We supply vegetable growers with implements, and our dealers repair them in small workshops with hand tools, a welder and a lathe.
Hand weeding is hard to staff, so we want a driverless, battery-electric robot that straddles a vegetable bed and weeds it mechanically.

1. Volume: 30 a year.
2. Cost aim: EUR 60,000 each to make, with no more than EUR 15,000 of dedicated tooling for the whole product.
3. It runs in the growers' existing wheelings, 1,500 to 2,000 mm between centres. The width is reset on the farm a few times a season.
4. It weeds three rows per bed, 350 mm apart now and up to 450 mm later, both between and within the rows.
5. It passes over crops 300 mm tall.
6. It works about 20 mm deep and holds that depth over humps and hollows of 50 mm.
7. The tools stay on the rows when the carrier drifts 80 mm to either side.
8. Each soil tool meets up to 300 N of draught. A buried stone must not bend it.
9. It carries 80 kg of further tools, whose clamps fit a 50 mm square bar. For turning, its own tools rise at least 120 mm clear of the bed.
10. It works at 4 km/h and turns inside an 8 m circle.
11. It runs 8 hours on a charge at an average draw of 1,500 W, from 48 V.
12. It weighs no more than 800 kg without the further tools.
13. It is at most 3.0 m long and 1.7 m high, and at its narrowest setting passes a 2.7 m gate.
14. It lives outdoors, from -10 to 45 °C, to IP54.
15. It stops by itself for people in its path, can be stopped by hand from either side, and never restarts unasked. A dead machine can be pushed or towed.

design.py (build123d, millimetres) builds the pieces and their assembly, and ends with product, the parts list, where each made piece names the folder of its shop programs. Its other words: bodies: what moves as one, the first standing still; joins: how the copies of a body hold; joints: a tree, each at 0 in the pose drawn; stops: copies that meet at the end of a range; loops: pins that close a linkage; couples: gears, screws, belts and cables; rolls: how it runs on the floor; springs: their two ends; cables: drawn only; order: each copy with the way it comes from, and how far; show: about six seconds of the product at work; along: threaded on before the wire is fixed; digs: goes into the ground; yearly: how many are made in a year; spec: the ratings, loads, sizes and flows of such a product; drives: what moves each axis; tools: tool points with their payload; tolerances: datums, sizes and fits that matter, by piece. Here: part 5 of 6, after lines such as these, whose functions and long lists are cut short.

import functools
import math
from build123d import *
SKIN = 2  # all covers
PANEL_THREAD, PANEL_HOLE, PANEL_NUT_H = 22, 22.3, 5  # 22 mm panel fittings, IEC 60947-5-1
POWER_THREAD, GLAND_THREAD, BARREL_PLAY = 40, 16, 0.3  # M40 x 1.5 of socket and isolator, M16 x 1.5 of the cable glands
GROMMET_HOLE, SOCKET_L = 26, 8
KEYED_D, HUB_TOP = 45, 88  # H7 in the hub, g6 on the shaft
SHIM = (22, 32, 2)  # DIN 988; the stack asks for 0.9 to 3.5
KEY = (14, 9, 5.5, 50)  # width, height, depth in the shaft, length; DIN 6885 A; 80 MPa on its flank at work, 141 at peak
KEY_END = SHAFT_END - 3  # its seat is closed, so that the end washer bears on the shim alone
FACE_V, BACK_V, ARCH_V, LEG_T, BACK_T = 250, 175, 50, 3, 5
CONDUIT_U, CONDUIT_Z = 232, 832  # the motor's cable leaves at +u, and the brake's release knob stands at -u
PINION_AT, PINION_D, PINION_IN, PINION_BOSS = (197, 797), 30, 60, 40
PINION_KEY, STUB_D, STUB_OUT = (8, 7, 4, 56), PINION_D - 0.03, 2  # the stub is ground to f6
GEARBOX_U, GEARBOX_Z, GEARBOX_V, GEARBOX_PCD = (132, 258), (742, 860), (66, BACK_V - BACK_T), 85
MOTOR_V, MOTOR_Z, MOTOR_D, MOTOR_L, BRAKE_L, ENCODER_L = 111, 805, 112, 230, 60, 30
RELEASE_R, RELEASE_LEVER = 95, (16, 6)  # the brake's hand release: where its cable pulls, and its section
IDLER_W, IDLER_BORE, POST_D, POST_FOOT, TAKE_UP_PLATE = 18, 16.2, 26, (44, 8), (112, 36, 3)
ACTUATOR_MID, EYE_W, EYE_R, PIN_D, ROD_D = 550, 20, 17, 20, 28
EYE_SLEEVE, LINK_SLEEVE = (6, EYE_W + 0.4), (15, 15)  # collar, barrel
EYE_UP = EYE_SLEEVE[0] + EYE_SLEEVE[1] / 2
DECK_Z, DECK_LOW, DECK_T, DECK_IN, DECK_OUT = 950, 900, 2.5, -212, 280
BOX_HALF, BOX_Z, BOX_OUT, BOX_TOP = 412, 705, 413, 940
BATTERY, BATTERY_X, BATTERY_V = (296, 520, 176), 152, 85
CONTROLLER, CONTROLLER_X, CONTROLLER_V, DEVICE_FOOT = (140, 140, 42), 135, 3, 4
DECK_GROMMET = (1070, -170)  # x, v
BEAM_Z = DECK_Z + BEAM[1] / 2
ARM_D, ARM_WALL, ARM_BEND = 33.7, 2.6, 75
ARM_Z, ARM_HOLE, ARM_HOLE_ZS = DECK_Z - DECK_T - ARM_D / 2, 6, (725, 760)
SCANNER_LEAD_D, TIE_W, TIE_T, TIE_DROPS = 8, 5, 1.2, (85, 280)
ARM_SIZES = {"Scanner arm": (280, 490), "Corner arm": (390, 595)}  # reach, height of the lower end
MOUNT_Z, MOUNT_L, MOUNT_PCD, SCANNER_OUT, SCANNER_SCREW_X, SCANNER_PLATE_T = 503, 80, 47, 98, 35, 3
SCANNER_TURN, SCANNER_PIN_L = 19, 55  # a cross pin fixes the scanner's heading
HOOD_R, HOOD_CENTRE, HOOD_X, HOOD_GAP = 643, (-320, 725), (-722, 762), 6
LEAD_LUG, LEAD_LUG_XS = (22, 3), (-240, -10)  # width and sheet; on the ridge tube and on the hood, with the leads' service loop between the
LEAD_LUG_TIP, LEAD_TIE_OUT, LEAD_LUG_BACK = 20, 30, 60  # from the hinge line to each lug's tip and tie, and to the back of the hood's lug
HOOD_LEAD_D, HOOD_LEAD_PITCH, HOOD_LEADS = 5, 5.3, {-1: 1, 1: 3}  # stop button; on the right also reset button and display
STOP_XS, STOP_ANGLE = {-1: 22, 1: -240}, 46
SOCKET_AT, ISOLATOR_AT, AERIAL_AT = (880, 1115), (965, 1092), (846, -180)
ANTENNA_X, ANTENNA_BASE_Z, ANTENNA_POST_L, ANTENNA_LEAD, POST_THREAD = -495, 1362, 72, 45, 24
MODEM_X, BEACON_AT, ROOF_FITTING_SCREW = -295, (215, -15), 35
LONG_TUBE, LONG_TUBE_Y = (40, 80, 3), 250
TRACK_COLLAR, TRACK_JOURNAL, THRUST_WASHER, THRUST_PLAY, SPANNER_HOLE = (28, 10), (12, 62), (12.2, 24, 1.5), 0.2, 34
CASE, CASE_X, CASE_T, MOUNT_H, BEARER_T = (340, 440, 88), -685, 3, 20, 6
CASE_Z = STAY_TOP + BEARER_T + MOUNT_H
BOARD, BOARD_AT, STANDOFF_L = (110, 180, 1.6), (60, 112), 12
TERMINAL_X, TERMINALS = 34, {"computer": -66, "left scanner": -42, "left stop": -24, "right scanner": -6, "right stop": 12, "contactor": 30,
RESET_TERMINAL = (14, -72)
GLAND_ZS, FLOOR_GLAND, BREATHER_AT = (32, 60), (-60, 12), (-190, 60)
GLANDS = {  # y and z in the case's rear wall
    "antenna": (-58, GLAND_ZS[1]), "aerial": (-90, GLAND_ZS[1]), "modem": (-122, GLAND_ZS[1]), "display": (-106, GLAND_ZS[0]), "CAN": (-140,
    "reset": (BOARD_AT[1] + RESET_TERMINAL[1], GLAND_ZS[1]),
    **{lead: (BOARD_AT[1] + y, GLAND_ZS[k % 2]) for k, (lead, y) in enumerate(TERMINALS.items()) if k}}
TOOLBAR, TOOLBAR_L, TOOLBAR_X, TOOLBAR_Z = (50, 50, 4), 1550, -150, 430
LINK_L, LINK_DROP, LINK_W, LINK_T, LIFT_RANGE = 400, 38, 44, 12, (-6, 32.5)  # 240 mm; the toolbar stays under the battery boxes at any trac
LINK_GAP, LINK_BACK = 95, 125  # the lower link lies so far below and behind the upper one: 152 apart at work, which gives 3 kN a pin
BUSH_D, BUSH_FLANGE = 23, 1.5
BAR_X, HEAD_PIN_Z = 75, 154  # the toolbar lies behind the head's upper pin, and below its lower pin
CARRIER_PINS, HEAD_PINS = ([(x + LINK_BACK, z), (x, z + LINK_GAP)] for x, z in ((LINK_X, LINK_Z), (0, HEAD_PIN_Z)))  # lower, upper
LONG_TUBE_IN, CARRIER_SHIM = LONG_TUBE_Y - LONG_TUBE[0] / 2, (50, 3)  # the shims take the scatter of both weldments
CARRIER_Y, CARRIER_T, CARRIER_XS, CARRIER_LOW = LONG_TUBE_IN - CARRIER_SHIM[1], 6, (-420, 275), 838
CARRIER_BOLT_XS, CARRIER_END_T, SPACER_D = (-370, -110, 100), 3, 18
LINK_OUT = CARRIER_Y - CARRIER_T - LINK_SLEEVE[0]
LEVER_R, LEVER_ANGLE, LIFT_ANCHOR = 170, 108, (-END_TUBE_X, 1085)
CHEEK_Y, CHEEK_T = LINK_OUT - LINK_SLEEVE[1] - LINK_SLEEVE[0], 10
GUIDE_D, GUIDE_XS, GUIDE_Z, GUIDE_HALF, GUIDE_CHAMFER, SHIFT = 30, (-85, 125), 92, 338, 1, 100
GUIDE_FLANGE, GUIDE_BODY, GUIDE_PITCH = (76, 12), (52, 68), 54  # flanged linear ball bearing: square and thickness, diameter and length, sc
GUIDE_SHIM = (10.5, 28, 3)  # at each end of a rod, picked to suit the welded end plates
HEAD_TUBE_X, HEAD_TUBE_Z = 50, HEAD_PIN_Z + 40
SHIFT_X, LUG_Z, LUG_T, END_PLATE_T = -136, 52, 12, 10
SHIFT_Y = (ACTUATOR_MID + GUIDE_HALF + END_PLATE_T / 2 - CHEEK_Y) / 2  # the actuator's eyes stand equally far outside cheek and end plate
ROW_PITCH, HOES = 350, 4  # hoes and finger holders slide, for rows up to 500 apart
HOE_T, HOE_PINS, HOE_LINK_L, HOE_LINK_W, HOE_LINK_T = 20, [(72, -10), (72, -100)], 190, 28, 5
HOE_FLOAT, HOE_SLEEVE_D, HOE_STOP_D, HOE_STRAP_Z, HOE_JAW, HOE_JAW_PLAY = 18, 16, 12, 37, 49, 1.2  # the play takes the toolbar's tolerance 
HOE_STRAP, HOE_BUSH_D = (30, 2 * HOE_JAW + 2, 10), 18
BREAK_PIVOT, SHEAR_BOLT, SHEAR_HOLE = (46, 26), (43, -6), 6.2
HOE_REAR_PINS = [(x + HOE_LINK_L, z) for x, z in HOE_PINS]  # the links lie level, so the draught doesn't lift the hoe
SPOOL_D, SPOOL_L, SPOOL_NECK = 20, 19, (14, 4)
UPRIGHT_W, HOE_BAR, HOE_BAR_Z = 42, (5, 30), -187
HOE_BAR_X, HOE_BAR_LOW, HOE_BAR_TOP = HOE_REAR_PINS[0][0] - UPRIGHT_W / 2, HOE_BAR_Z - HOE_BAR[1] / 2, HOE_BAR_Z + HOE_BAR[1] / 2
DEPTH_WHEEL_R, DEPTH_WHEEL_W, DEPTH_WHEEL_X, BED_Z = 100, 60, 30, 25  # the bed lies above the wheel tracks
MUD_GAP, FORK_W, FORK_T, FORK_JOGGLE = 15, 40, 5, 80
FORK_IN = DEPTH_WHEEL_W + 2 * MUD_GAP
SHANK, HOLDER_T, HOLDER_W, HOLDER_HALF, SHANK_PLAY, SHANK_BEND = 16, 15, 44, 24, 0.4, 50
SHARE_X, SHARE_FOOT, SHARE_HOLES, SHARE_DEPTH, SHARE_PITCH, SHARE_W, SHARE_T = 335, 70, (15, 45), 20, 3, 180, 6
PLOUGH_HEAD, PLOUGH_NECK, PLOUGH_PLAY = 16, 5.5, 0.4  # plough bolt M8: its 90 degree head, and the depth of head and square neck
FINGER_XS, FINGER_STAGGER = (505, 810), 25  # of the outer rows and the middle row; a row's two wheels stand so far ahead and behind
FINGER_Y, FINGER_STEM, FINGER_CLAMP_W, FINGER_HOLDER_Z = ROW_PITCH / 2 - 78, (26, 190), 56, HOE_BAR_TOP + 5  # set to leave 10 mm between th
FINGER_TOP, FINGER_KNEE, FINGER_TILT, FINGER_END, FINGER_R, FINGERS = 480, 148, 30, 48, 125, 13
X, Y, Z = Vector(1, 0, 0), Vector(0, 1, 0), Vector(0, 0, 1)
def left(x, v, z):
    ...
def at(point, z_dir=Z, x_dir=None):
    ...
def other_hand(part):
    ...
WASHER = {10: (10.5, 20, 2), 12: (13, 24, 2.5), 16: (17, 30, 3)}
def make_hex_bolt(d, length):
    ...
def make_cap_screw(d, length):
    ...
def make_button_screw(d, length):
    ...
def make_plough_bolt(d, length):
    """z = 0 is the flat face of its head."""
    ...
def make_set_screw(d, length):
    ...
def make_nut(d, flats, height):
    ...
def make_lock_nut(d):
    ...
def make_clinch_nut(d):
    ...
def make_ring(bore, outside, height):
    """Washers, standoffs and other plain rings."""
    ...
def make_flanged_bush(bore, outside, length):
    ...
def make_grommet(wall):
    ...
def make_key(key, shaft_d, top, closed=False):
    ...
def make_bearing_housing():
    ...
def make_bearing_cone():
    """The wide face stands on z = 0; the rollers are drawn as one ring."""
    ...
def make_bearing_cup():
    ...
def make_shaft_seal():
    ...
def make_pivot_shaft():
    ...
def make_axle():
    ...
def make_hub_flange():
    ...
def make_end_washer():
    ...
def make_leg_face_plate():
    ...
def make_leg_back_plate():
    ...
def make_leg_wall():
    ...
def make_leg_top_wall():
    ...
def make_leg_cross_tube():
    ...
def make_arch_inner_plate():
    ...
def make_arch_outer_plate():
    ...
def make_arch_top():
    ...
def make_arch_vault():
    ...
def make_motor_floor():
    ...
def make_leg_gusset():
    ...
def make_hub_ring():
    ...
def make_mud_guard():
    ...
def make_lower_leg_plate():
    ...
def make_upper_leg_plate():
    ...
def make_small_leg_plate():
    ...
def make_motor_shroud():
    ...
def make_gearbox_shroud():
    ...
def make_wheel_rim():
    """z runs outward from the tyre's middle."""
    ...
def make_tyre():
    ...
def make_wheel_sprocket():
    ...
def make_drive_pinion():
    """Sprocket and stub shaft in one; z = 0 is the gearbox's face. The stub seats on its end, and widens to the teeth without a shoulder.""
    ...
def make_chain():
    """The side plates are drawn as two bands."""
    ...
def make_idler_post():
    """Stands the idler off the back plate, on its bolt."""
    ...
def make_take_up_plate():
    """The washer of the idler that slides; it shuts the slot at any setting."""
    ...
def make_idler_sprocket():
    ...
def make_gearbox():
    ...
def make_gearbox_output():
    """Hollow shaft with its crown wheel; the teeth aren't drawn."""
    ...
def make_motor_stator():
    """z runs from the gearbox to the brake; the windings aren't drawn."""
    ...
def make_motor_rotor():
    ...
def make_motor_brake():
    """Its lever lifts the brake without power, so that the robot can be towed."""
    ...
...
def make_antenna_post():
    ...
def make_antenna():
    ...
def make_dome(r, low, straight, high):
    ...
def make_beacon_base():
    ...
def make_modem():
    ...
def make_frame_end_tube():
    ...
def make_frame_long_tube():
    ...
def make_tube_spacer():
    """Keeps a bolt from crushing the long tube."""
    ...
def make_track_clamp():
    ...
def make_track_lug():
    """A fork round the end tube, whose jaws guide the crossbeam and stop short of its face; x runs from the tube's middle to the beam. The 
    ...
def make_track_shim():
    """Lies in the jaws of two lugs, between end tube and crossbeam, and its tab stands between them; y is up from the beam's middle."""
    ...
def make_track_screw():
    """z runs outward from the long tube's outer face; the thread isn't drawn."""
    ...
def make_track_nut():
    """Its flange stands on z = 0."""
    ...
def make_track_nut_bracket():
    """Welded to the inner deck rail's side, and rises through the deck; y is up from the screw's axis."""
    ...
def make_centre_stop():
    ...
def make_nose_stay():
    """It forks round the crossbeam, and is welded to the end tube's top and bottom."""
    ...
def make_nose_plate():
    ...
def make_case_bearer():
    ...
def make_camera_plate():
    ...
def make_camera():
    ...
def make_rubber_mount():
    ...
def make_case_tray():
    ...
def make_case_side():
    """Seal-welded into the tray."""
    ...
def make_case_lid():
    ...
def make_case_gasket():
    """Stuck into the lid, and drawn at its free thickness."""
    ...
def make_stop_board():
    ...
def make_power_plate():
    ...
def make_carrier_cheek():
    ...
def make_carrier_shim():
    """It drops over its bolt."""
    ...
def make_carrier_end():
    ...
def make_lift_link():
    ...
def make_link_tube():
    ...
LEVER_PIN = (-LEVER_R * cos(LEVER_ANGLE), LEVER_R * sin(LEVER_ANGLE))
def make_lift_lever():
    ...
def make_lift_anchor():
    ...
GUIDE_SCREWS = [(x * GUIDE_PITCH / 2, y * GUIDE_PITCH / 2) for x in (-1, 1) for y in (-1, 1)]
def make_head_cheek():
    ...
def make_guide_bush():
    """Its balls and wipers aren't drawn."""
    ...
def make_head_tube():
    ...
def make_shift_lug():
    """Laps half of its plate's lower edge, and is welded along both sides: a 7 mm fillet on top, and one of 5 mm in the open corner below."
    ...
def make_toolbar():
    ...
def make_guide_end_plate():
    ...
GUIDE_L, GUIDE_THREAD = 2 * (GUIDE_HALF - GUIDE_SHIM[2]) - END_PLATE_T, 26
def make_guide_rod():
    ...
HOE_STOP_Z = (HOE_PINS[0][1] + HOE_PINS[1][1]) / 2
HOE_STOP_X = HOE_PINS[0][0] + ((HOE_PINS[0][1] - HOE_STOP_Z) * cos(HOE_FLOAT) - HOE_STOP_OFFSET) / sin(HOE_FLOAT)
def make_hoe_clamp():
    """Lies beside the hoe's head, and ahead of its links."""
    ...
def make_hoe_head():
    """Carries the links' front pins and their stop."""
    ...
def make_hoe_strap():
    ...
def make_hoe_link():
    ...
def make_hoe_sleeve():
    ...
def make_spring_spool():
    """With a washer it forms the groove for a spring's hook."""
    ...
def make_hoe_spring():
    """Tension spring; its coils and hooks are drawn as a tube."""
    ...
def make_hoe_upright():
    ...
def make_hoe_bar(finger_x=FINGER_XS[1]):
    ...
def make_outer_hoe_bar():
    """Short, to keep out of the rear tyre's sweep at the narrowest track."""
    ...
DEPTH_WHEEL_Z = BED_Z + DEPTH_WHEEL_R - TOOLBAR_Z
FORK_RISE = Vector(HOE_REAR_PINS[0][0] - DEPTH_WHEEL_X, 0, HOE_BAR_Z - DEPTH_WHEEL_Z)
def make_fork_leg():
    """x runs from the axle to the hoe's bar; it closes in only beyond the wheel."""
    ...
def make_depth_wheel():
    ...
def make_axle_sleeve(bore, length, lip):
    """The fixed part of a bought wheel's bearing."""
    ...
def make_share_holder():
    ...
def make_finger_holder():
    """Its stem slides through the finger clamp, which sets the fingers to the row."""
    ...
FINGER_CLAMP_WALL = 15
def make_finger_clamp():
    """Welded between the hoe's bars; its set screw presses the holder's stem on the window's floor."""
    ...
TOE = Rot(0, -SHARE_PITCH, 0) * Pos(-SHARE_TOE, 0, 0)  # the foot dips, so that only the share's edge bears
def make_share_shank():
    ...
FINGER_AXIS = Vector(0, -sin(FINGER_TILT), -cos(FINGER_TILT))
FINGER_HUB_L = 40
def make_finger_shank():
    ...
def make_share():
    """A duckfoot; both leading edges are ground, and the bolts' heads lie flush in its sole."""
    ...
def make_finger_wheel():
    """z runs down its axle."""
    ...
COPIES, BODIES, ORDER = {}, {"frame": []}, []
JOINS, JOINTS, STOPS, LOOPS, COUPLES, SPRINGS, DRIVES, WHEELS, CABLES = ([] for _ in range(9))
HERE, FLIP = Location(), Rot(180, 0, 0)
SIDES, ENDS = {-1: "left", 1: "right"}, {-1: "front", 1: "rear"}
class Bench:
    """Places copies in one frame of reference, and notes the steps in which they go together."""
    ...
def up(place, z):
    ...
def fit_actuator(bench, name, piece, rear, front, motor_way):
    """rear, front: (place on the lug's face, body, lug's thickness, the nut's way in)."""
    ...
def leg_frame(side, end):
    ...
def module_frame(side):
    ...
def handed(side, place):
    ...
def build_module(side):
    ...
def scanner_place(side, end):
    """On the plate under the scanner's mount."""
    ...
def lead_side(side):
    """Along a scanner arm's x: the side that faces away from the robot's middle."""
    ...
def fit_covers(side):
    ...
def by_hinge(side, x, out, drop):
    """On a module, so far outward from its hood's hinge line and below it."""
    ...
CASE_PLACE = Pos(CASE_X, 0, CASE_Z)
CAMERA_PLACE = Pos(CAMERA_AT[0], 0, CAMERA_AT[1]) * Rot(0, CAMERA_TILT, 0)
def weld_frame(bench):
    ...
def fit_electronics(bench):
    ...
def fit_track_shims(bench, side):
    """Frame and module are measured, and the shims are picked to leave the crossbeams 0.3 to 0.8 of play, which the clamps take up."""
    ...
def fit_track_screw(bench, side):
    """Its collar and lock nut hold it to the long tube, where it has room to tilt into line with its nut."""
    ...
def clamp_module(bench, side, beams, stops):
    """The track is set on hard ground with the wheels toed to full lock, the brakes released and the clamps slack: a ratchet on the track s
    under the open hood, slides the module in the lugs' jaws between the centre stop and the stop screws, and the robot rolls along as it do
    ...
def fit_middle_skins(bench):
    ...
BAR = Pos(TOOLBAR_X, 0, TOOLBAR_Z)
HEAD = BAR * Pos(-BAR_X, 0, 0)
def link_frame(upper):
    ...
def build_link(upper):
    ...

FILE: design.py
def build_carrier(bench):
    aside = Bench(HERE, "frame")
    cheeks = [aside.put("Carrier cheek", Pos(0, -CARRIER_Y + CARRIER_T / 2, 0))]
    ends = [aside.weld("Carrier end", place, Y, cheeks[0]) for place in (Pos(CARRIER_XS[0] + 8, 0, 0), Pos(CARRIER_XS[1] - 8, 0, 0) * Rot(0, 0, 180))]
    aside.weld("Carrier cheek", Pos(0, CARRIER_Y - CARRIER_T / 2, 0), Y, *ends)
    for upper in (1, 0):
        aside.take(f"{('lower', 'upper')[upper]} link", build_link(upper), Z if upper else -Z, 400)
        for side in SIDES:
            pivot = at(link_frame(upper).position + Y * side * CARRIER_Y, Y * side)
            inner = up(pivot, -CARRIER_T - sum(LINK_SLEEVE)) * FLIP
            aside.put("Bolt M12x60", pivot, travel=62)
            aside.put("Washer M12", inner, travel=30)
            aside.put("Lock nut M12", up(inner, WASHER[12][2]), travel=30)
    bench.take("carrier", aside, -Z, 450)
    for side in SIDES:
        bench.screws("Bolt M12x70", [at((x, side * (LONG_TUBE_IN + LONG_TUBE[0]), BEAM_Z), Y * side) for x in CARRIER_BOLT_XS], 72)
        bench.step([bench.copy("Carrier shim", at((x, side * CARRIER_Y, BEAM_Z), Y * side, X * -side)) for x in CARRIER_BOLT_XS], Z, 70)
        bench.screws("Lock nut M12", [at((x, side * (CARRIER_Y - CARRIER_T), BEAM_Z), Y * -side) for x in CARRIER_BOLT_XS], 25)
    head = Bench(HEAD, "head")
    tube = head.put("Head tube", at((HEAD_TUBE_X, CHEEK_T - CHEEK_Y, HEAD_TUBE_Z), Y, X))
    cheeks = [head.weld("Head cheek", Pos(0, side * (CHEEK_Y - CHEEK_T / 2), 0), Y * side, tube) for side in SIDES]
    lugs = [Pos(SHIFT_X, y, LUG_Z) for y in (SHIFT_Y - ACTUATOR_MID, SHIFT_Y)]
    head.weld("Shift lug", lugs[0], -Z, cheeks[0])
    bushes = [at((x, side * (CHEEK_Y - CHEEK_T), GUIDE_Z), Y * -side, X) for side in SIDES for x in GUIDE_XS]
    for place in bushes:  # tightened once the rods are in, so that they line up
        head.put("Guide bush", place, travel=30)
        head.screws("Cap screw M8x20, thread lock", [place * Pos(x, y, GUIDE_FLANGE[1]) for x, y in GUIDE_SCREWS], 80)
    head.step([head.copy("Guide rod", at((x, -GUIDE_L / 2, GUIDE_Z), Y), "toolbar") for x in GUIDE_XS], Y, 600)
    aside = Bench(HEAD, "toolbar")
    bar = aside.put("Toolbar", at((BAR_X, -TOOLBAR_L / 2, 0), Y, X))
    plates = [aside.weld("Guide end plate", Pos(0, side * GUIDE_HALF, 0), Y * side, bar, travel=470) for side in SIDES]
    aside.weld("Shift lug", lugs[1], -Z, plates[1])
    head.take("toolbar", aside, -Z, 150)
    rod_ends = [at((x, side * GUIDE_L / 2, GUIDE_Z), Y * side) for x in GUIDE_XS for side in SIDES]
    head.step([head.copy("Guide shim", place, "toolbar") for place in rod_ends], Z, 40)
    head.screws("Cap screw M10x30, thread lock", [up(place, GUIDE_SHIM[2] + END_PLATE_T) for place in rod_ends], 35, "toolbar")
    shift = fit_actuator(head, "shift", "Shift actuator", *[(up(lug, -LUG_T) * FLIP, body, LUG_T, None) for lug, body in zip(lugs, ("head", "toolbar"))], -X)
    bench.take("head", head, -Z, 300)
    head = Bench(HEAD, "head", bench.steps)
    for side in SIDES:
        for x, z in HEAD_PINS:
            pivot = at((x, side * LINK_OUT, z), Y * side)
            head.put("Washer M12", pivot, travel=10)
            head.put("Bolt M12x60", up(pivot, WASHER[12][2]), travel=62)
            head.put("Lock nut M12", up(pivot, -sum(LINK_SLEEVE) - CHEEK_T) * FLIP, travel=25)
    lever = at((link_frame(1) * Pos(LEVER_PIN[0], -EYE_UP, LEVER_PIN[1])).position, Y)
    lift = fit_actuator(bench, "lift", "Lift actuator", (at((LIFT_ANCHOR[0], -EYE_UP, LIFT_ANCHOR[1]), Y), "frame", LUG_T, None), (lever, "upper link", LUG_T, None), Z)
    bench.joint("lift", "hinge", "frame", "upper link", link_frame(1).position, Y, range=LIFT_RANGE)
    bench.joint("lower link", "hinge", "frame", "lower link", link_frame(0).position, Y)
    head.joint("head", "hinge", "upper link", "head", (0, 0, HEAD_PIN_Z + LINK_GAP), Y)
    head.loop("lower link", "head", (LINK_BACK, 0, HEAD_PIN_Z), Y)
    head.joint("shift", "slide", "head", "toolbar", (0, 0, GUIDE_Z), Y, range=[-SHIFT, SHIFT])
    DRIVES.append({"joint": "lift", "by": lift, "rated": 1000, "peak": 1030, "speed": 5, "brake": True})  # 6.8 kN on an arm of 152 to 170
    DRIVES.append({"joint": "shift", "by": shift, "rated": 1500, "peak": 1700, "speed": 50, "brake": True})


def build_hoe(main, k):
    name, y = f"hoe {k + 1}", (k - (HOES - 1) / 2) * ROW_PITCH
    bench = Bench(BAR * Pos(0, y, 0), name)
    upright = bench.put("Hoe upright")
    rows = {side: row for side in SIDES if 0 <= (row := k + (side - 1) // 2) < HOES - 1}  # no row lies outside the outer hoes
    bar_piece = "Hoe bar" if len(rows) == 2 else "Outer hoe bar"
    bars = [bench.weld(bar_piece, at((HOE_BAR_X, side * (HOE_T + HOE_BAR[0]) / 2, HOE_BAR_Z), X, Y), Y * side, upright) for side in SIDES]
    hub = Vector(DEPTH_WHEEL_X, 0, DEPTH_WHEEL_Z)
    for side, bar in zip(SIDES, bars):
        bench.weld("Fork leg", at(hub, FORK_RISE.cross(Y * side), FORK_RISE), Y * side, bar)
    # The draught presses the share's shank on the upper holder's front wall and the lower one's rear wall; the set screws face those walls
    holders = [Pos(SHARE_X, 0, z) * Rot(0, 0, turn) for z, turn in ((HOE_BAR_TOP, -90), (HOE_BAR_LOW - HOLDER_T, 90))]
    for place, way in zip(holders, (Z, -Z)):
        bench.weld("Share holder", place, way, *bars)
    finger_xs = {side: FINGER_XS[row % 2] + side * FINGER_STAGGER for side, row in rows.items()}
    for x in finger_xs.values():
        bench.weld("Finger clamp", Pos(x, 0, 0), Z, *bars)
    axle = at(hub - Y * FORK_IN / 2, Y)
    bench.step([bench.copy("Depth wheel axle", axle), bench.copy("Depth wheel", up(axle, FORK_IN / 2), f"{name} wheel")], -Z, 130)
    bench.put("Bolt M12x120", up(axle, -FORK_T) * FLIP, travel=125)
    bench.put("Lock nut M12", up(axle, FORK_IN + FORK_T), travel=25)
    bench.joint(f"{name} wheel", "hinge", name, f"{name} wheel", hub, Y)
    sole = TOE * Pos(0, 0, -SHANK / 2 - SHARE_T)
    foot = Pos(SHARE_X, 0, BED_Z - SHARE_DEPTH - TOOLBAR_Z - sole.position.Z)
    bench.put("Share shank", foot, -Z, 220)
    bench.put("Share", foot * sole, -Z)
    bench.screws("Plough bolt", [foot * sole * Pos(x, 0, PLOUGH_PLAY / 2) * FLIP for x in SHARE_HOLES], 40)
    bench.screws("Lock nut M8", [foot * TOE * Pos(x, 0, SHANK / 2) for x in SHARE_HOLES])
    set_screws = [(place * at((0, SHANK / 2, HOLDER_T / 2), Y), HOLDER_HALF - SHANK / 2) for place in holders]  # tip, and the wall that it goes through
    for side, x in finger_xs.items():
        place, fingers = Pos(x, side * FINGER_Y, FINGER_HOLDER_Z) * Rot(0, 0, 90 - 90 * side), f"{name} {SIDES[side]} fingers"
        bench.put("Finger holder", place, Y * side, 130)
        knee = up(place, FINGER_KNEE - TOOLBAR_Z - FINGER_HOLDER_Z)
        bench.put("Finger shank", knee, -Z, 260)
        end = knee * at(FINGER_AXIS * FINGER_END, FINGER_AXIS, X)
        bench.unit([("Finger wheel axle", None), ("Finger wheel", fingers)], end)
        bench.put("Bolt M8x55, thread lock", up(end, FINGER_HUB_L))
        bench.joint(fingers, "hinge", name, fingers, end.position, Plane(end).z_dir)
        set_screws += [(place * at((0, SHANK / 2, HOLDER_T / 2), Y), HOLDER_HALF - SHANK / 2), (Pos(x, 0, FINGER_HOLDER_Z + HOLDER_T), FINGER_CLAMP_WALL + 1)]
    for tip, wall in set_screws:
        bench.put("Set screw M8x25", up(tip, 25), travel=28)
        bench.put("Thin nut M8", up(tip, wall), travel=15)
    links = [f"{name} upper link", f"{name} lower link"]
    head = bench.put("Hoe head", way=Z, travel=150, body="toolbar")
    stop = bench.put("Hoe stop pin", at((HOE_STOP_X, -16, HOE_STOP_Z), Y), travel=40, body="toolbar", join="press", to=[head])
    for holder, body, pins in ((head, "toolbar", HOE_PINS), (upright, name, HOE_REAR_PINS)):
        JOINS.extend([bush, holder, "press"] for bush in bench.screws("Hoe bush", [at((x, -HOE_T / 2, z), Y) for x, z in pins], 30, body))
    cheeks, hooks = [], []
    for body, front, rear in zip(links, HOE_PINS, HOE_REAR_PINS):
        pins = [at((x, 0, z), Y) for x, z in (front, rear)]
        bench.screws("Hoe sleeve", pins, 30, body)
        out = HOE_T / 2 + 0.5
        for side in SIDES:
            cheeks.append(bench.put("Hoe link", Pos(rear[0], side * (out + HOE_LINK_T / 2), rear[1]), Y * side, 30, body))
        hooked, plain = pins[::-1] if body == links[0] else pins
        spool = up(hooked, -out - HOE_LINK_T) * FLIP
        bench.put("Bolt M10x45", up(plain, out + HOE_LINK_T), travel=50, body=body)
        bench.put("Bolt M10x65", up(hooked, out + HOE_LINK_T), travel=70, body=body)
        bench.put("Spring spool", spool, travel=40, body=body)
        bench.put("Washer M10", up(spool, SPOOL_L), travel=20, body=body)
        bench.screws("Lock nut M10", [up(plain, -out - HOE_LINK_T) * FLIP, up(spool, SPOOL_L + WASHER[10][2])], 20, body)
        hooks.append(up(spool, SPOOL_L - SPOOL_NECK[1] / 2).position)
    pull = (hooks[0] - hooks[1]).normalized()
    start, end = hooks[1] + pull * SPOOL_D / 2, hooks[0] - pull * SPOOL_D / 2
    spring = bench.put("Hoe spring", at(start, pull), -Y, 40, links[1])
    SPRINGS.append({"copy": spring, "from": [links[1], bench.point(start)], "to": [links[0], bench.point(end)]})
    point = lambda pin: (pin[0], 0, pin[1])
    # The bed carries the depth wheel against weight and spring, and turns the wheels; it isn't drawn
    bench.joint(f"{name} float", "hinge", "toolbar", links[0], point(HOE_PINS[0]), -Y, range=[-HOE_FLOAT, HOE_FLOAT], holds_by="load")
    bench.joint(links[1], "hinge", "toolbar", links[1], point(HOE_PINS[1]), -Y)
    bench.joint(name, "hinge", links[0], name, point(HOE_REAR_PINS[0]), Y)
    bench.loop(links[1], name, point(HOE_REAR_PINS[1]), Y)
    STOPS.extend([{"joint": f"{name} float", "at": -HOE_FLOAT, "between": [cheeks[0], stop]}, {"joint": f"{name} float", "at": HOE_FLOAT, "between": [cheeks[2], stop]}])
    bench.put("Hoe clamp", Pos(0, HOE_T, 0), Y, 30, "toolbar")
    for bolt, nut, (x, z) in (("Bolt M10x55", "Lock nut M10", BREAK_PIVOT), ("Shear bolt M6x50", "Lock nut M6", SHEAR_BOLT)):
        bench.put(bolt, at((x, 1.5 * HOE_T, z), Y), body="toolbar")
        bench.put(nut, at((x, -HOE_T / 2, z), -Y), travel=20, body="toolbar")
    main.take(name, bench, X, 80)
    strap, on_bar = at((-TOOLBAR[0] / 2, HOE_T, 0), -X, Y), Bench(bench.frame, "toolbar", main.steps)
    on_bar.put("Hoe strap", strap, -Z, 120)
    on_bar.screws("Bolt M10x30, thread lock", [strap * Pos(0, z, HOE_STRAP[2]) for z in (-HOE_STRAP_Z, HOE_STRAP_Z)], 32)


def build_robot():
    bench = Bench(HERE, "frame", ORDER)
    stops = weld_frame(bench)
    build_carrier(bench)
    for k in reversed(range(HOES)):
        build_hoe(bench, k)
    fit_electronics(bench)
    for side, hand in SIDES.items():
        fit_track_screw(bench, side)
        fit_track_shims(bench, side)
        module, beams = build_module(side)
        bench.take(f"{hand} module", module, Y * side, 250)
        clamp_module(bench, side, beams, stops)
    fit_middle_skins(bench)
    for side in SIDES:
        fit_covers(side)


build_robot()


# ======== Cables; only the motor loops and the scanner leads are in sight. Their plugs aren't drawn, nor the ties under the covers but those at the hoods' hinges

RED, BLACK = "#b3201c rubber", "black rubber"


def cable(d, *corners, finish=BLACK):
    """Straight runs through corners (body, point), joined by bends of 3.3 diameters."""
    points, through = [Vector(p) for _, p in corners], []
    ways = [(b - a).normalized() for a, b in zip(points, points[1:])]
    for (body, _), p, before, after in zip(corners, points, ways[:1] + ways, ways + ways[-1:]):
        back = 3.3 * d * math.tan(math.radians(before.get_angle(after)) / 2)
        ends = ((p - before * back, before), (p + after * back, after)) if back > 1 else ((p, after),)
        through += [[body, [round(c, 2) for c in q], [round(c, 3) for c in way]] for q, way in ends]
    CABLES.append({"d": d, "finish": finish, "through": through})


def on(body, place, *points):
    return [(body, (place * Pos(Vector(p))).position) for p in points]


def on_frame(*points):
    return on("frame", HERE, *points)


def on_module(side, *points):
    """Points as (x, v, z)."""
    return on(f"{SIDES[side]} module", module_frame(side), *[(x, side * v, z) for x, v, z in points])


def lead(body, place, out):
    """From a socket straight out."""
    return on(body, place, (0, 0, 0), (0, 0, out))


def plug(piece, k, z):
    """From socket k of a unit on the frame, up to the height z."""
    place = COPIES[piece][0] * SOCKETS[piece][k]
    return lead("frame", place, z - place.position.Z)


def controller_plug(side, end, outer, k, z):
    """From a controller's inner or outer row, counted from the robot's middle."""
    x, v = end * (CONTROLLER_X + (k - 1) * CONTROLLER[1] / 3), CONTROLLER_V + (outer - 0.5) * CONTROLLER[0] / 2
    return on_module(side, (x, v, DECK_Z + CONTROLLER[2] + SOCKET_L), (x, v, z))


def across(side, x, z, v=-250):
    """From a module to the frame; the run sags as the track is set narrower."""
    return on_module(side, (x, v, z)) + on_frame((x, side * 560, z - 110), (x, side * 300, z))


def out_of_case(name):
    """Through its gland in the electronics case."""
    y, z = GLANDS[name]
    return on("frame", CASE_PLACE, (CASE[0] / 2 - 18, y, z), (CASE[0] / 2 + 62, y, z))


def terminal(name):
    """From a plug of the stop board, up to the height of its gland."""
    x, y = RESET_TERMINAL if name == "reset" else (TERMINAL_X, TERMINALS[name])
    place = CASE_PLACE * Pos(BOARD_AT[0] + x, BOARD_AT[1] + y, STANDOFF_L + BOARD[2])
    return lead("frame", place, GLANDS.get(name, (0, 48))[1] - STANDOFF_L - BOARD[2])


def from_board(name):
    return terminal(name) + out_of_case(name)


def computer(k, out=14):
    return lead("frame", COPIES["Navigation computer"][0] * SOCKETS["Navigation computer"][k], out)


def in_case(*points):
    return on("frame", CASE_PLACE, *points)


HOOD_LEAD_XS = [x - out * (LEAD_LUG[1] + HOOD_LEAD_PITCH) / 2 for out, x in zip((-1, 1), LEAD_LUG_XS)]  # on the lugs' faces that look at each other


def hood_run(side, lane, *onward):
    """From the frame into a hood, and on through points (x, angle, depth) under its skin; lanes count downward from the lugs' middle.
    Between the two ties the lead, a PUR cable of torsion grade, lies free in an S along the hinge line, which twists as the hood opens."""
    (fixed, moving), drop, hand = HOOD_LEAD_XS, LEAD_DROP + lane * HOOD_LEAD_PITCH, SIDES[side]
    run = lambda body, x, *outs: on(f"{hand} {body}", module_frame(side), *[by_hinge(side, x, out, drop) for out in outs])
    return (across(side, fixed, 1220 - 12 * lane)[::-1] + run("module", fixed, 3 * lane - 102, -LEAD_TIE_OUT, LEAD_TIE_OUT) + run("hood", moving, -LEAD_TIE_OUT, LEAD_TIE_OUT, LEAD_LUG_BACK + 8 - 4 * lane)
            + on(f"{hand} hood", module_frame(side), *[handed(side, hood_place(x, angle, HOOD_R - depth)).position for x, angle, depth in onward]))


def wire_power():
    for side in SIDES:
        top = BOX_Z + DECK_T + BATTERY_POSTS[0][2]
        for end in ENDS:
            finish, post, v = RED if end == side else BLACK, end * BATTERY_POSTS[1][0], BATTERY_V - BATTERY_POSTS[0][1]
            cable(10, *on_module(side, *[(post + x, v + end * 11, z) for x, z in ((-BATTERY_X, top), (-BATTERY_X, 930), (BATTERY_X, 930), (BATTERY_X, top))]), finish=finish)
            x, z = post + end * BATTERY_X, 1160 + 8 * end
            cable(10, *on_module(side, (x, v - end * 11, top), (x, v - end * 11, 985), (x, -250, 985)),
                  *on_frame((140 + end * 100, side * 560, 940), (235 + end * 16, side * 330, z)), *plug("Main fuse", 2 * side + 2 + (end + 1) // 2, z)[::-1], finish=finish)
        feed = controller_plug(side, 1, 0, 1, 1180)
        cable(16, *feed, *across(side, 150, 1180), *plug("Main contactor", 4 * side + 4, 1200)[::-1])
        cable(14, *controller_plug(side, 1, 0, 0, 1055), *controller_plug(side, -1, 0, 0, 1055)[::-1])
    wall = DECK_IN - SKIN + 20
    for (x, z), d, lane, piece, k in (((ISOLATOR_AT[0] - 10, ISOLATOR_AT[1]), 10, 0, "Main fuse", 2), ((ISOLATOR_AT[0] + 10, ISOLATOR_AT[1]), 10, 1, "Main contactor", 11),
                                      (SOCKET_AT, 12, 2, "Main contactor", 10)):
        v, turn = -150 + 14 * lane, 335 + 14 * lane
        cable(d, *on_module(1, (x, wall, z), (x, v, z), (turn, v, 1130)), *across(1, turn, 1130, -300), *plug(piece, k, 1185 + 14 * lane)[::-1], finish=RED if d == 10 else BLACK)
    cable(10, *plug("Main fuse", 3, 1150), *plug("Main contactor", 3, 1150)[::-1])
    cable(8, *plug("Main contactor", 7, 1235), *plug("Converter", 1, 1235)[::-1])


def wire_leg(side, end):
    corner, k = f"{ENDS[end]} {SIDES[side]}", 2 * (side > 0) + (end > 0)
    head = lambda *points: on(f"{corner} leg", leg_frame(side, end), *[left(*p) for p in points])
    box, z = GEARBOX_U[0] - 16, MOTOR_Z + MOTOR_D / 2 + 10
    inside = head((box, MOTOR_V, z), (200, MOTOR_V, z), (205, 40, z), (CONDUIT_U, -15, CONDUIT_Z), (CONDUIT_U, -125, CONDUIT_Z))
    x, v = DECK_GROMMET
    loop = [(1032, -190, 725), (1050, -340, 725), (x, -340, 875), (x, v, 875), (x, v, 1010), (860, -125, 1075)] if end != side else [
        (600, -190, 750), (670, -330, 750), (640, -290, 1075), (600, -125, 1075)]
    cable(14, *inside, *on_module(side, *[(end * a, b, c) for a, b, c in loop + [(260, -125, 1075)]]), *controller_plug(side, end, 0, 2, 1075)[::-1])
    for v, length, r in ((-8, MOTOR_L + BRAKE_L / 2, MOTOR_D / 2 - 2), (8, MOTOR_L + BRAKE_L + ENCODER_L / 2, 34)):
        u = GEARBOX_U[0] - length
        cable(5, *head((box - 40, MOTOR_V + v, z + 5), (u, MOTOR_V, z + 5), (u, MOTOR_V, MOTOR_Z + r)))
    lever = (GEARBOX_U[0] - MOTOR_L - BRAKE_L / 2, MOTOR_V + RELEASE_R, MOTOR_Z)
    cable(5, *head((-CONDUIT_U, 30 - ARCH_V, CONDUIT_Z), (-CONDUIT_U, MOTOR_V + 20, CONDUIT_Z), (-205, lever[1] - 20, MOTOR_Z), (-165, *lever[1:]), lever))  # Bowden cable
    case = COPIES["Steering actuator"][k]
    motor = at((case * Pos(160, 68, 0)).position + Z * 32)
    cable(8, *controller_plug(side, end, 1, 2, 1100), *lead(f"{corner} steering case", motor, 34)[::-1])
    sensor = COPIES["Steering angle sensor"][k] * Pos(0, 0, 20)
    cable(5, *controller_plug(side, end, 1, 1, 1145), *lead(f"{SIDES[side]} module", sensor, 44)[::-1])
    lamp = COPIES["Marker lamp"][k] * Pos(0, 0, -10) * FLIP
    cable(4, *controller_plug(side, end, 1, 0, 1130), *on_module(side, (end * 800, 40, 1130)), *lead(f"{SIDES[side]} module", lamp, 45)[::-1])


def wire_scanner(side):
    """The scanners stand at the front left and the rear right."""
    body, frame, (x, v) = f"{SIDES[side]} module", module_frame(side), DECK_GROMMET
    reach, arm = ARM_SIZES["Scanner arm"][0], frame * arm_place(side, side)
    aside, (high, low) = LEAD_ASIDE * lead_side(side), TIE_DROPS
    turn = -400 if side < 0 else 60
    over = on_frame((turn, 70, 1225), (turn, -200, 1225)) if side < 0 else on_frame((turn, 200, 1110))
    cable(SCANNER_LEAD_D, *from_board(f"{SIDES[side]} scanner"), *over, *across(side, turn, 1110)[::-1],
          *on_module(side, (turn + 30 * side, -150, 1100), (side * 900, -150, 1100), (side * x, v, 1030), (side * x, v, 925)),
          *on(body, arm, (aside, 0, 0), (aside, reach - 45, 0), (aside, reach, -45), (aside, reach, -high - 15), (aside, reach - 45, -(high + low) / 2), (aside, reach, 15 - low),
              (aside, reach, -low - 15), (2 * aside, reach - 20, -350), (2 * aside, reach - 45, -490)),
          *on(body, frame * scanner_place(side, side), (0, SCANNER_OUT - 35, -80), (0, SCANNER_OUT - 35, 0)))


def wire_signals():
    roof, (cross, turn) = MIDDLE_TOP[3][1], HOOD_LEAD_XS
    receiver = lambda k, z: plug("RTK receiver", k, CASE_Z + z)
    cable(7, *terminal("computer"), *in_case((135, 30, 48)), *computer(7, 47)[::-1])
    cable(5, *receiver(0, 66), *in_case((60, 0, 66), (118, 0, 66), (118, 5, 25)), *computer(3, 24)[::-1])
    cable(8, *from_board("supply"), *plug("Converter", 0, 1144)[::-1])
    cable(8, *from_board("contactor"), *on_frame((180, 110, 1225)), *plug("Main contactor", 9, 1225)[::-1])
    cable(5, *from_board("beacon"), *on_frame((60, 145, 1250)), *lead("frame", Pos(*BEACON_AT, roof) * FLIP, 80)[::-1])
    cable(5, *receiver(1, 74), *in_case((100, GLANDS["antenna"][0], 74)), *out_of_case("antenna"),
          *on_frame((-420, -58, 1240), (ANTENNA_X + ANTENNA_LEAD, 0, 1270), (ANTENNA_X + ANTENNA_LEAD, 0, 1441)))
    cable(5, *receiver(2, 68), *in_case((-52, -70, 68), (100, GLANDS["aerial"][0], 68)), *out_of_case("aerial"), *on_frame((-380, -90, 1275), (100, -120, 1275)), *across(-1, 100, 1270)[::-1],
          *on_module(-1, (130, -140, 1230), (760, -140, 1220)), *lead("left module", COPIES["Whip aerial"][0] * Pos(0, 0, -10) * FLIP, 60)[::-1])
    cable(6, *computer(0, 20), *out_of_case("CAN"), *on_frame((120, -150, 1150)), *plug("Main contactor", 1, 1170)[::-1])
    cable(5, *computer(5), *out_of_case("modem"), *on_frame((-380, -110, 1250)), *lead("frame", Pos(MODEM_X, 0, roof) * FLIP, 70)[::-1])
    cable(6, *computer(2, 42), *in_case((130, FLOOR_GLAND[1], 36), (*FLOOR_GLAND, 36), (*FLOOR_GLAND, -62)), *on("frame", CAMERA_PLACE, (80, 0, -19), (20, 0, -19)))
    for side, hand in SIDES.items():
        x, button = STOP_XS[side], COPIES["Stop button body"][side > 0]
        cable(HOOD_LEAD_D, *from_board(f"{hand} stop"), *on_frame((-390, 110, 1240), (cross, side * 190, 1240)),
              *hood_run(side, -(side > 0), (turn, 61, 35), (x, 61, 35), (x, STOP_ANGLE + 8, 70)), *lead(f"{hand} hood", button * Pos(0, 0, -30) * FLIP, 35)[::-1])
        wire_scanner(side)
    cable(HOOD_LEAD_D, *computer(1), *out_of_case("display"), *on_frame((-380, -110, 1262), (cross, 60, 1262), (cross, 190, 1220)),
          *hood_run(1, 1, (turn, 59, 95)), *lead("right hood", COPIES["Display"][0] * FLIP, 30)[::-1])
    cable(HOOD_LEAD_D, *from_board("reset"), *on_frame((-450, 48, 1280), (cross, 60, 1280), (cross, 190, 1230)),
          *hood_run(1, 0, (turn, 59, 70)), *lead("right hood", COPIES["Reset button"][0] * Pos(0, 0, -30) * FLIP, 25)[::-1])
    cable(8, *plug("Main contactor", 5, 1255), *lead("lift case", COPIES["Lift actuator"][0] * at((160, 100, 0), Y), 60)[::-1])
    motor = at((COPIES["Shift actuator"][0] * Pos(115, 68, 0)).position + Z * 32)
    cable(8, *plug("Main contactor", 4, 1145), *on_frame((172, -100, 1145), (172, -60, 990), (235, -60, 880), (235, -60, 770)), *on("lower link", link_frame(0), (-130, -60, -60), (-300, -60, -20)),
          *on("head", HEAD, (130, -60, 140), (0, -60, 140)), *lead("head", motor, 84)[::-1])


wire_power()
for corner in [(side, end) for side in SIDES for end in ENDS]:
    wire_leg(*corner)
wire_signals()


def copies(name, piece):
    return [place * piece for place in COPIES[name]]


if __name__ == "__main__":
    assembly = Compound(children=[
        *copies("Frame end tube", make_frame_end_tube()),  # Frame end tube
        *copies("Frame long tube", make_frame_long_tube()),  # Frame long tube
        *copies("Tube spacer", make_tube_spacer()),  # Tube spacer
        *copies("Track lug", make_track_lug()),  # Track lug
        *copies("Centre stop", make_centre_stop()),  # Centre stop
        *copies("Lift anchor", make_lift_anchor()),  # Lift anchor
        *copies("Power plate", make_power_plate()),  # Power plate
        *copies("Nose stay", make_nose_stay()),  # Nose stay
        *copies("Nose plate", make_nose_plate()),  # Nose plate
        *copies("Camera plate", make_camera_plate()),  # Camera plate
        *copies("Case bearer", make_case_bearer()),  # Case bearer
        *copies("Roof post", make_roof_post()),  # Roof post
        *copies("Ridge tube", make_ridge_tube()),  # Ridge tube
        *copies("Track clamp", make_track_clamp()),  # Track clamp
        *copies("Track shim", make_track_shim()),  # Track shim
        *copies("Case tray", make_case_tray()),  # Case tray
        *copies("Case side", make_case_side()),  # Case side
        *copies("Case lid", make_case_lid()),  # Case lid
        *copies("Stop board", make_stop_board()),  # Stop board
        *copies("Nose skin", make_nose_skin()),  # Nose skin
        *copies("Roof skin", make_roof_skin()),  # Roof skin
        *copies("Tail panel", make_tail_panel()),  # Tail panel
        *copies("Nose hatch", make_nose_hatch()),  # Nose hatch
        *copies("Antenna base", make_antenna_base()),  # Antenna base
        *copies("Antenna post", make_antenna_post()),  # Antenna post
        *copies("Carrier cheek", make_carrier_cheek()),  # Carrier cheek
        *copies("Carrier end", make_carrier_end()),  # Carrier end
        *copies("Lift link", make_lift_link()),  # Lift link
        *copies("Link tube", make_link_tube()),  # Link tube
        *copies("Lift lever", make_lift_lever()),  # Lift lever
        *copies("Link sleeve", make_link_sleeve()),  # Link sleeve
        *copies("Eye sleeve", make_eye_sleeve()),  # Eye sleeve
        *copies("Head cheek", make_head_cheek()),  # Head cheek
        *copies("Head tube", make_head_tube()),  # Head tube
        *copies("Shift lug", make_shift_lug()),  # Shift lug
        *copies("Guide rod", make_guide_rod()),  # Guide rod
        *copies("Toolbar", make_toolbar()),  # Toolbar
        *copies("Guide end plate", make_guide_end_plate()),  # Guide end plate
        *copies("Hoe clamp", make_hoe_clamp()),  # Hoe clamp
        *copies("Hoe head", make_hoe_head()),  # Hoe head
        *copies("Hoe strap", make_hoe_strap()),  # Hoe strap
        *copies("Hoe link", make_hoe_link()),  # Hoe link
        *copies("Hoe sleeve", make_hoe_sleeve()),  # Hoe sleeve
        *copies("Spring spool", make_spring_spool()),  # Spring spool
        *copies("Hoe spring", make_hoe_spring()),  # Hoe spring
        *copies("Hoe upright", make_hoe_upright()),  # Hoe upright
        *copies("Hoe bar", make_hoe_bar()),  # Hoe bar
        *copies("Outer hoe bar", make_outer_hoe_bar()),  # Outer hoe bar
        *copies("Fork leg", make_fork_leg()),  # Fork leg
        *copies("Share holder", make_share_holder()),  # Share holder

        *copies("Finger holder", make_finger_holder()),  # Finger holder
        *copies("Finger clamp", make_finger_clamp()),  # Finger clamp
        *copies("Share shank", make_share_shank()),  # Share shank
        *copies("Finger shank", make_finger_shank()),  # Finger shank
        *copies("Share", make_share()),  # Share
        *copies("Deck left", make_deck_left()),  # Deck left
        *copies("Deck right", make_deck_right()),  # Deck right
        *copies("Deck rail", make_deck_rail()),  # Deck rail
        *copies("Deck cross rail", make_deck_cross_rail()),  # Deck cross rail
        *copies("Battery box", make_battery_box()),  # Battery box
        *copies("Tail plate", make_tail_plate()),  # Tail plate
        *copies("Pivot plate", make_pivot_plate()),  # Pivot plate
        *copies("Scanner arm seat", make_scanner_arm_seat()),  # Scanner arm seat
        *copies("Corner arm seat", make_corner_arm_seat()),  # Corner arm seat
        *copies("Track nut bracket", make_track_nut_bracket()),  # Track nut bracket
        *copies("Crossbeam", make_crossbeam()),  # Crossbeam
        *copies("Yoke gusset", make_yoke_gusset()),  # Yoke gusset
        *copies("Actuator bracket", make_actuator_bracket()),  # Actuator bracket
        *copies("Latch keeper", make_latch_keeper()),  # Latch keeper
        *copies("Ridge post", make_ridge_post()),  # Ridge post
        *copies("Side cover", make_side_cover()),  # Side cover
        *copies("Scanner arm", make_scanner_arm()),  # Scanner arm
        *copies("Corner arm", make_corner_arm()),  # Corner arm
        *copies("Arm foot", make_arm_foot()),  # Arm foot
        *copies("Arm sleeve", make_arm_sleeve()),  # Arm sleeve
        *copies("Scanner mount", make_scanner_mount()),  # Scanner mount
        *copies("Scanner plate", make_scanner_plate()),  # Scanner plate
        *copies("Leg back plate", make_leg_back_plate()),  # Leg back plate
        *copies("Leg face plate", make_leg_face_plate()),  # Leg face plate
        *copies("Leg wall", make_leg_wall()),  # Leg wall
        *copies("Leg top wall", make_leg_top_wall()),  # Leg top wall
        *copies("Leg cross tube", make_leg_cross_tube()),  # Leg cross tube
        *copies("Hub ring", make_hub_ring()),  # Hub ring
        *copies("Mud guard", make_mud_guard()),  # Mud guard
        *copies("Motor floor", make_motor_floor()),  # Motor floor
        *copies("Leg gusset", make_leg_gusset()),  # Leg gusset
        *copies("Arch outer plate", make_arch_outer_plate()),  # Arch outer plate
        *copies("Arch inner plate", make_arch_inner_plate()),  # Arch inner plate
        *copies("Arch vault", make_arch_vault()),  # Arch vault
        *copies("Arch top", make_arch_top()),  # Arch top
        *copies("Pivot shaft", make_pivot_shaft()),  # Pivot shaft
        *copies("Lower leg plate", make_lower_leg_plate()),  # Lower leg plate
        *copies("Upper leg plate", make_upper_leg_plate()),  # Upper leg plate
        *copies("Small leg plate", make_small_leg_plate()),  # Small leg plate
        *copies("Motor shroud", make_motor_shroud()),  # Motor shroud
        *copies("Gearbox shroud", make_gearbox_shroud()),  # Gearbox shroud
        *copies("Bearing housing", make_bearing_housing()),  # Bearing housing
        *copies("Axle", make_axle()),  # Axle
        *copies("Hub flange", make_hub_flange()),  # Hub flange
        *copies("End washer", make_end_washer()),  # End washer
        *copies("Wheel sprocket", make_wheel_sprocket()),  # Wheel sprocket
        *copies("Drive pinion", make_drive_pinion()),  # Drive pinion
        *copies("Idler post", make_idler_post()),  # Idler post
        *copies("Take-up plate", make_take_up_plate()),  # Take-up plate
        *copies("Steering crank", make_steering_crank()),  # Steering crank
        *copies("Sensor bracket", make_sensor_bracket()),  # Sensor bracket
        *copies("Front cowl left", make_front_cowl_left()),  # Front cowl left
        *copies("Front cowl right", make_front_cowl_right()),  # Front cowl right
        *copies("Front flank left", make_front_flank_left()),  # Front flank left
        *copies("Front flank right", make_front_flank_right()),  # Front flank right
        *copies("Rear cowl left", make_rear_cowl_left()),  # Rear cowl left
        *copies("Rear cowl right", make_rear_cowl_right()),  # Rear cowl right
        *copies("Rear flank left", make_rear_flank_left()),  # Rear flank left
        *copies("Rear flank right", make_rear_flank_right()),  # Rear flank right
        *copies("Tail wall left", make_tail_wall_left()),  # Tail wall left
        *copies("Tail wall right", make_tail_wall_right()),  # Tail wall right
        *copies("Hood left", make_hood_left()),  # Hood left
        *copies("Hood right", make_hood_right()),  # Hood right
        *copies("Ridge strip left", make_ridge_strip_left()),  # Ridge strip left
        *copies("Ridge strip right", make_ridge_strip_right()),  # Ridge strip right
        *copies("Roof wing left", make_roof_wing_left()),  # Roof wing left
        *copies("Roof wing right", make_roof_wing_right()),  # Roof wing right
        *copies("Cowl diamond", make_cowl_diamond()),  # Cowl diamond
        *copies("Cowl stiffener", make_cowl_stiffener()),  # Cowl stiffener
        *copies("Socket box", make_socket_box()),  # Socket box
        *copies("Socket box lid", make_socket_box_lid()),  # Socket box lid
        *copies("Rear door", make_rear_door()),  # Rear door
        *copies("Hood rib", make_hood_rib()),  # Hood rib
        *copies("Hinge rib", make_hinge_rib()),  # Hinge rib
        *copies("Hood quadrant", make_hood_quadrant()),  # Hood quadrant
        *copies("Hood gutter", make_hood_gutter()),  # Hood gutter
        *copies("Ridge lug", make_ridge_lug()),  # Ridge lug
        *copies("Hood lug", make_hood_lug()),  # Hood lug
        *copies("Display tray", make_display_tray()),  # Display tray
        *copies("Display hatch", make_display_hatch()),  # Display hatch
        *copies("Hood handle", make_hood_handle()),  # Hood handle
        *copies("Bearing cup", make_bearing_cup()),  # Bearing cup
        *copies("Bearing cone", make_bearing_cone()),  # Bearing cone
        *copies("Shaft seal", make_shaft_seal()),  # Shaft seal
        *copies("Hub key", make_key(KEY, KEYED_D, KEY_END, closed=True)),  # Hub key
        *copies("Pinion key", make_key(PINION_KEY, PINION_D, PINION_IN)),  # Pinion key
        *copies("Gearbox", make_gearbox()),  # Gearbox
        *copies("Gearbox output", make_gearbox_output()),  # Gearbox output
        *copies("Wheel motor stator", make_motor_stator()),  # Wheel motor stator
        *copies("Wheel motor rotor", make_motor_rotor()),  # Wheel motor rotor
        *copies("Wheel motor brake", make_motor_brake()),  # Wheel motor brake
        *copies("Brake release knob", make_panel_fitting(30, [(15, 0), (15, 5), (8, 7), (8, 14), (19, 16), (19, 24), (15, 27), (0, 27)])),  # Brake release knob
        *copies("Wheel motor encoder", make_motor_encoder()),  # Wheel motor encoder
        *copies("Chain", make_chain()),  # Chain
        *copies("Wheel rim", make_wheel_rim()),  # Wheel rim
        *copies("Tyre", make_tyre()),  # Tyre
        *copies("Grommet", make_grommet(LEG_T)),  # Grommet
        *copies("Antenna grommet", make_grommet(SKIN)),  # Antenna grommet
        *copies("Tube plug", make_ring(0, ARM_D - 2 * ARM_WALL + 0.04, 12)),  # Tube plug
        *copies("Deck grommet", make_grommet(DECK_T)),  # Deck grommet
        *copies("Sensor magnet", make_ring(0, 15, 4)),  # Sensor magnet
        *copies("Steering angle sensor", make_panel_fitting(12, [(18, 0), (18, 20), (0, 20)])),  # Steering angle sensor
        *copies("Steering actuator", make_actuator_case("Steering")),  # Steering actuator
        *copies("Lift actuator", make_actuator_case("Lift")),  # Lift actuator
        *copies("Shift actuator", make_actuator_case("Shift")),  # Shift actuator
        *copies("Steering actuator rod", make_actuator_rod()),  # Steering actuator rod
        *copies("Lift actuator rod", make_actuator_rod()),  # Lift actuator rod
        *copies("Shift actuator rod", make_actuator_rod()),  # Shift actuator rod
        *copies("Motor controller", make_device("Motor controller", 6)),  # Motor controller
        *copies("Battery pack", make_battery()),  # Battery pack
        *copies("Navigation computer", make_device("Navigation computer", 5)),  # Navigation computer
        *copies("RTK receiver", make_device("RTK receiver", 5)),  # RTK receiver
        *copies("Main contactor", make_device("Main contactor", 6)),  # Main contactor
        *copies("Main fuse", make_device("Main fuse", 6)),  # Main fuse
        *copies("Converter", make_device("Converter", 6)),  # Converter
        *copies("Laser scanner", make_scanner()),  # Laser scanner
        *copies("Scanner window", make_scanner_window()),  # Scanner window
        *copies("Row camera", make_camera()),  # Row camera
        *copies("Display", make_display()),  # Display
        *copies("Modem", make_modem()),  # Modem
        *copies("Beacon base", make_beacon_base()),  # Beacon base
        *copies("Beacon", make_dome(54, 34, 80, 140)),  # Beacon
        *copies("Satellite antenna", make_antenna()),  # Satellite antenna
        *copies("Antenna radome", make_dome(82, 32, 2, 58)),  # Antenna radome
        *copies("Whip aerial", make_panel_fitting(10, [(14, 0), (12, 8), (4, 12), (3, 118), (0, 118)])),  # Whip aerial
        *copies("Marker lamp", make_panel_fitting(10, [(20, 0), (20, 8), (13, 15), (5, 17), (0, 17)])),  # Marker lamp
        *copies("Stop button body", make_panel_fitting(30, [(15, 0), (15, 12), (10, 14), (0, 14)])),  # Stop button body
        *copies("Stop button", make_dome(20, 14, 18, 42)),  # Stop button
        *copies("Reset button", make_panel_fitting(30, [(14.5, 0), (14.5, 8), (11, 10), (0, 10)])),  # Reset button
        *copies("Charging socket", make_panel_fitting(20, [(28, 0), (28, 6), (23, 6), (23, 40), (0, 40)], POWER_THREAD)),  # Charging socket
        *copies("Battery isolator", make_panel_fitting(20, [(30, 0), (30, 22), (18, 24), (16, 44), (0, 44)], POWER_THREAD)),  # Battery isolator
        *copies("Panel nut", make_nut(PANEL_THREAD, 27, PANEL_NUT_H)),  # Panel nut
        *copies("Panel nut M40", make_nut(POWER_THREAD, 46, PANEL_NUT_H)),  # Panel nut M40
        *copies("Panel nut M16", make_nut(GLAND_THREAD, 20, PANEL_NUT_H)),  # Panel nut M16
        *copies("Cable gland", make_gland()),  # Cable gland
        *copies("Breather", make_panel_fitting(9, [(10, 0), (10, 5), (8, 8), (0, 8)], GLAND_THREAD)),  # Breather
        *copies("Case gasket", make_case_gasket()),  # Case gasket
        *copies("Cable tie", make_cable_tie()),  # Cable tie
        *copies("Hood cable tie left", make_hood_cable_tie(HOOD_LEADS[-1])),  # Hood cable tie left
        *copies("Hood cable tie right", make_hood_cable_tie(HOOD_LEADS[1])),  # Hood cable tie right
        *copies("Hood hinge fixed leaf", make_hood_hinge_leaf(False)),  # Hood hinge fixed leaf
        *copies("Hood hinge moving leaf", make_hood_hinge_leaf(True)),  # Hood hinge moving leaf
        *copies("Latch body", make_latch_body()),  # Latch body
        *copies("Latch handle", make_latch_handle()),  # Latch handle
        *copies("Latch cam", make_latch_cam(0)),  # Latch cam
        *copies("Cranked latch cam", make_latch_cam(3.6)),  # Cranked latch cam
        *copies("Hatch hinge fixed leaf", make_hinge_leaf(False)),  # Hatch hinge fixed leaf
        *copies("Hatch hinge moving leaf", make_hinge_leaf(True)),  # Hatch hinge moving leaf
        *copies("Display hinge fixed leaf", make_hinge_leaf(False)),  # Display hinge fixed leaf
        *copies("Display hinge moving leaf", make_hinge_leaf(True)),  # Display hinge moving leaf
        *copies("Hood trim front left", make_hood_trim(0)),  # Hood trim front left
        *copies("Hood trim rear left", make_hood_trim(1)),  # Hood trim rear left
        *copies("Hood trim front right", other_hand(make_hood_trim(0))),  # Hood trim front right
        *copies("Hood trim rear right", other_hand(make_hood_trim(1))),  # Hood trim rear right
        *copies("Wing trim", make_wing_trim()),  # Wing trim
        *copies("Rubber mount", make_rubber_mount()),  # Rubber mount
        *copies("Standoff", make_ring(3, 4.2, STANDOFF_L)),  # Standoff
        *copies("Link bush", make_flanged_bush(PIN_D, BUSH_D, LINK_T)),  # Link bush
        *copies("Guide bush", make_guide_bush()),  # Guide bush
        *copies("Depth wheel", make_depth_wheel()),  # Depth wheel
        *copies("Depth wheel axle", make_axle_sleeve(12.2, FORK_IN, MUD_GAP - 4.2)),  # Depth wheel axle
        *copies("Finger wheel", make_finger_wheel()),  # Finger wheel
        *copies("Finger wheel axle", make_axle_sleeve(8.2, FINGER_HUB_L, 2)),  # Finger wheel axle
        *copies("Hoe bush", make_ring(HOE_SLEEVE_D + 0.04, HOE_BUSH_D + 0.06, HOE_T)),  # Hoe bush
        *copies("Hoe stop pin", make_ring(7.5, HOE_STOP_D + 0.04, 32)),  # Hoe stop pin
        *copies("Scanner pin", make_ring(3.6, ARM_HOLE + 0.04, SCANNER_PIN_L)),  # Scanner pin
        *copies("Track screw", make_track_screw()),  # Track screw
        *copies("Track nut", make_track_nut()),  # Track nut
        *copies("Thrust washer", make_ring(*THRUST_WASHER)),  # Thrust washer
        *copies("Carrier shim", make_carrier_shim()),  # Carrier shim
        *copies("Guide shim", make_ring(*GUIDE_SHIM)),  # Guide shim
        *copies("Idler inner ring", make_axle_sleeve(IDLER_BORE, IDLER_W, 0.4)),  # Idler inner ring
        *copies("Idler sprocket", make_idler_sprocket()),  # Idler sprocket
        *copies("Plough bolt", make_plough_bolt(8, 35)),  # Plough bolt
        *copies("Bearing shim", make_ring(*SHIM)),  # Bearing shim
        *copies("Washer M10", make_ring(*WASHER[10])),  # Washer M10
        *copies("Thin nut M8", make_nut(8, 13, 4)),  # Thin nut M8
        *copies("Clinch nut M5", make_clinch_nut(5)),  # Clinch nut M5
        *copies("Clinch nut M6", make_clinch_nut(6)),  # Clinch nut M6
        *copies("Washer M12", make_ring(*WASHER[12])),  # Washer M12
        *copies("Washer M16", make_ring(*WASHER[16])),  # Washer M16
        *copies("Thin nut M6", make_nut(6, 10, 3)),  # Thin nut M6
        *copies("Bolt M10x12, thread lock", make_hex_bolt(10, 12)),  # Bolt M10x12, thread lock
        *copies("Bolt M10x30, thread lock", make_hex_bolt(10, 30)),  # Bolt M10x30, thread lock
        *copies("Bolt M10x35, thread lock", make_hex_bolt(10, 35)),  # Bolt M10x35, thread lock
        *copies("Bolt M10x45", make_hex_bolt(10, 45)),  # Bolt M10x45
        *copies("Bolt M10x55", make_hex_bolt(10, 55)),  # Bolt M10x55
        *copies("Bolt M10x65", make_hex_bolt(10, 65)),  # Bolt M10x65
        *copies("Bolt M12x120", make_hex_bolt(12, 120)),  # Bolt M12x120
        *copies("Bolt M12x60", make_hex_bolt(12, 60)),  # Bolt M12x60
        *copies("Bolt M12x70", make_hex_bolt(12, 70)),  # Bolt M12x70
        *copies("Bolt M16x70", make_hex_bolt(16, 70)),  # Bolt M16x70
        *copies("Bolt M8x25, thread lock", make_hex_bolt(8, 25)),  # Bolt M8x25, thread lock
        *copies("Bolt M8x55, thread lock", make_hex_bolt(8, 55)),  # Bolt M8x55, thread lock
        *copies("Button screw M5x12, thread lock", make_button_screw(5, 12)),  # Button screw M5x12, thread lock
        *copies("Button screw M5x6, thread lock", make_button_screw(5, 6)),  # Button screw M5x6, thread lock
        *copies("Button screw M5x8, thread lock", make_button_screw(5, 8)),  # Button screw M5x8, thread lock
        *copies("Button screw M6x10, thread lock", make_button_screw(6, 10)),  # Button screw M6x10, thread lock
        *copies("Button screw M6x12, thread lock", make_button_screw(6, 12)),  # Button screw M6x12, thread lock
        *copies("Cap screw M10x20, thread lock", make_cap_screw(10, 20)),  # Cap screw M10x20, thread lock
        *copies("Cap screw M10x25, thread lock", make_cap_screw(10, 25)),  # Cap screw M10x25, thread lock
        *copies("Cap screw M10x30, thread lock", make_cap_screw(10, 30)),  # Cap screw M10x30, thread lock
        *copies("Cap screw M3x8", make_cap_screw(3, 8)),  # Cap screw M3x8
        *copies("Cap screw M5x20, thread lock", make_cap_screw(5, 20)),  # Cap screw M5x20, thread lock
        *copies("Cap screw M6x10, thread lock", make_cap_screw(6, 10)),  # Cap screw M6x10, thread lock
        *copies("Cap screw M8x120, thread lock", make_cap_screw(8, 120)),  # Cap screw M8x120, thread lock
        *copies("Cap screw M8x16", make_cap_screw(8, 16)),  # Cap screw M8x16
        *copies("Cap screw M8x20, thread lock", make_cap_screw(8, 20)),  # Cap screw M8x20, thread lock
        *copies("Lock nut M10", make_lock_nut(10)),  # Lock nut M10
        *copies("Lock nut M12", make_lock_nut(12)),  # Lock nut M12
        *copies("Lock nut M16", make_lock_nut(16)),  # Lock nut M16
        *copies("Lock nut M6", make_lock_nut(6)),  # Lock nut M6
        *copies("Lock nut M8", make_lock_nut(8)),  # Lock nut M8
        *copies("Set screw M8x12, thread lock", make_set_screw(8, 12)),  # Set screw M8x12, thread lock
        *copies("Set screw M8x25", make_set_screw(8, 25)),  # Set screw M8x25
        *copies("Shaft bolt M16x30, thread lock", make_hex_bolt(16, 30)),  # Shaft bolt M16x30, thread lock
        *copies("Shear bolt M6x50", make_hex_bolt(6, 50)),  # Shear bolt M6x50
        *copies("Wheel bolt M14x20, thread lock", make_hex_bolt(14, 20)),  # Wheel bolt M14x20, thread lock
    ])


# ======== The product

STEEL, STRONG_STEEL, TURNING_STEEL = "mild steel S235", "structural steel S355", "free-cutting steel 11SMnPb30"
ALUMINIUM, BAR_ALUMINIUM = "aluminium 5052-H32", "aluminium 6061-T6"
WHITE, GREEN, DARK_GREEN, ZINC = "#ecebe6 paint", "#2fa334 paint", "#17702c paint", "zinc steel"

MADE = {
    "Frame end tube": (STRONG_STEEL, WHITE), "Frame long tube": (STEEL, WHITE), "Tube spacer": (STEEL, WHITE), "Track lug": (STRONG_STEEL, WHITE),
    "Centre stop": (STEEL, WHITE), "Lift anchor": (STEEL, WHITE), "Power plate": (STEEL, WHITE), "Nose stay": (STEEL, WHITE),
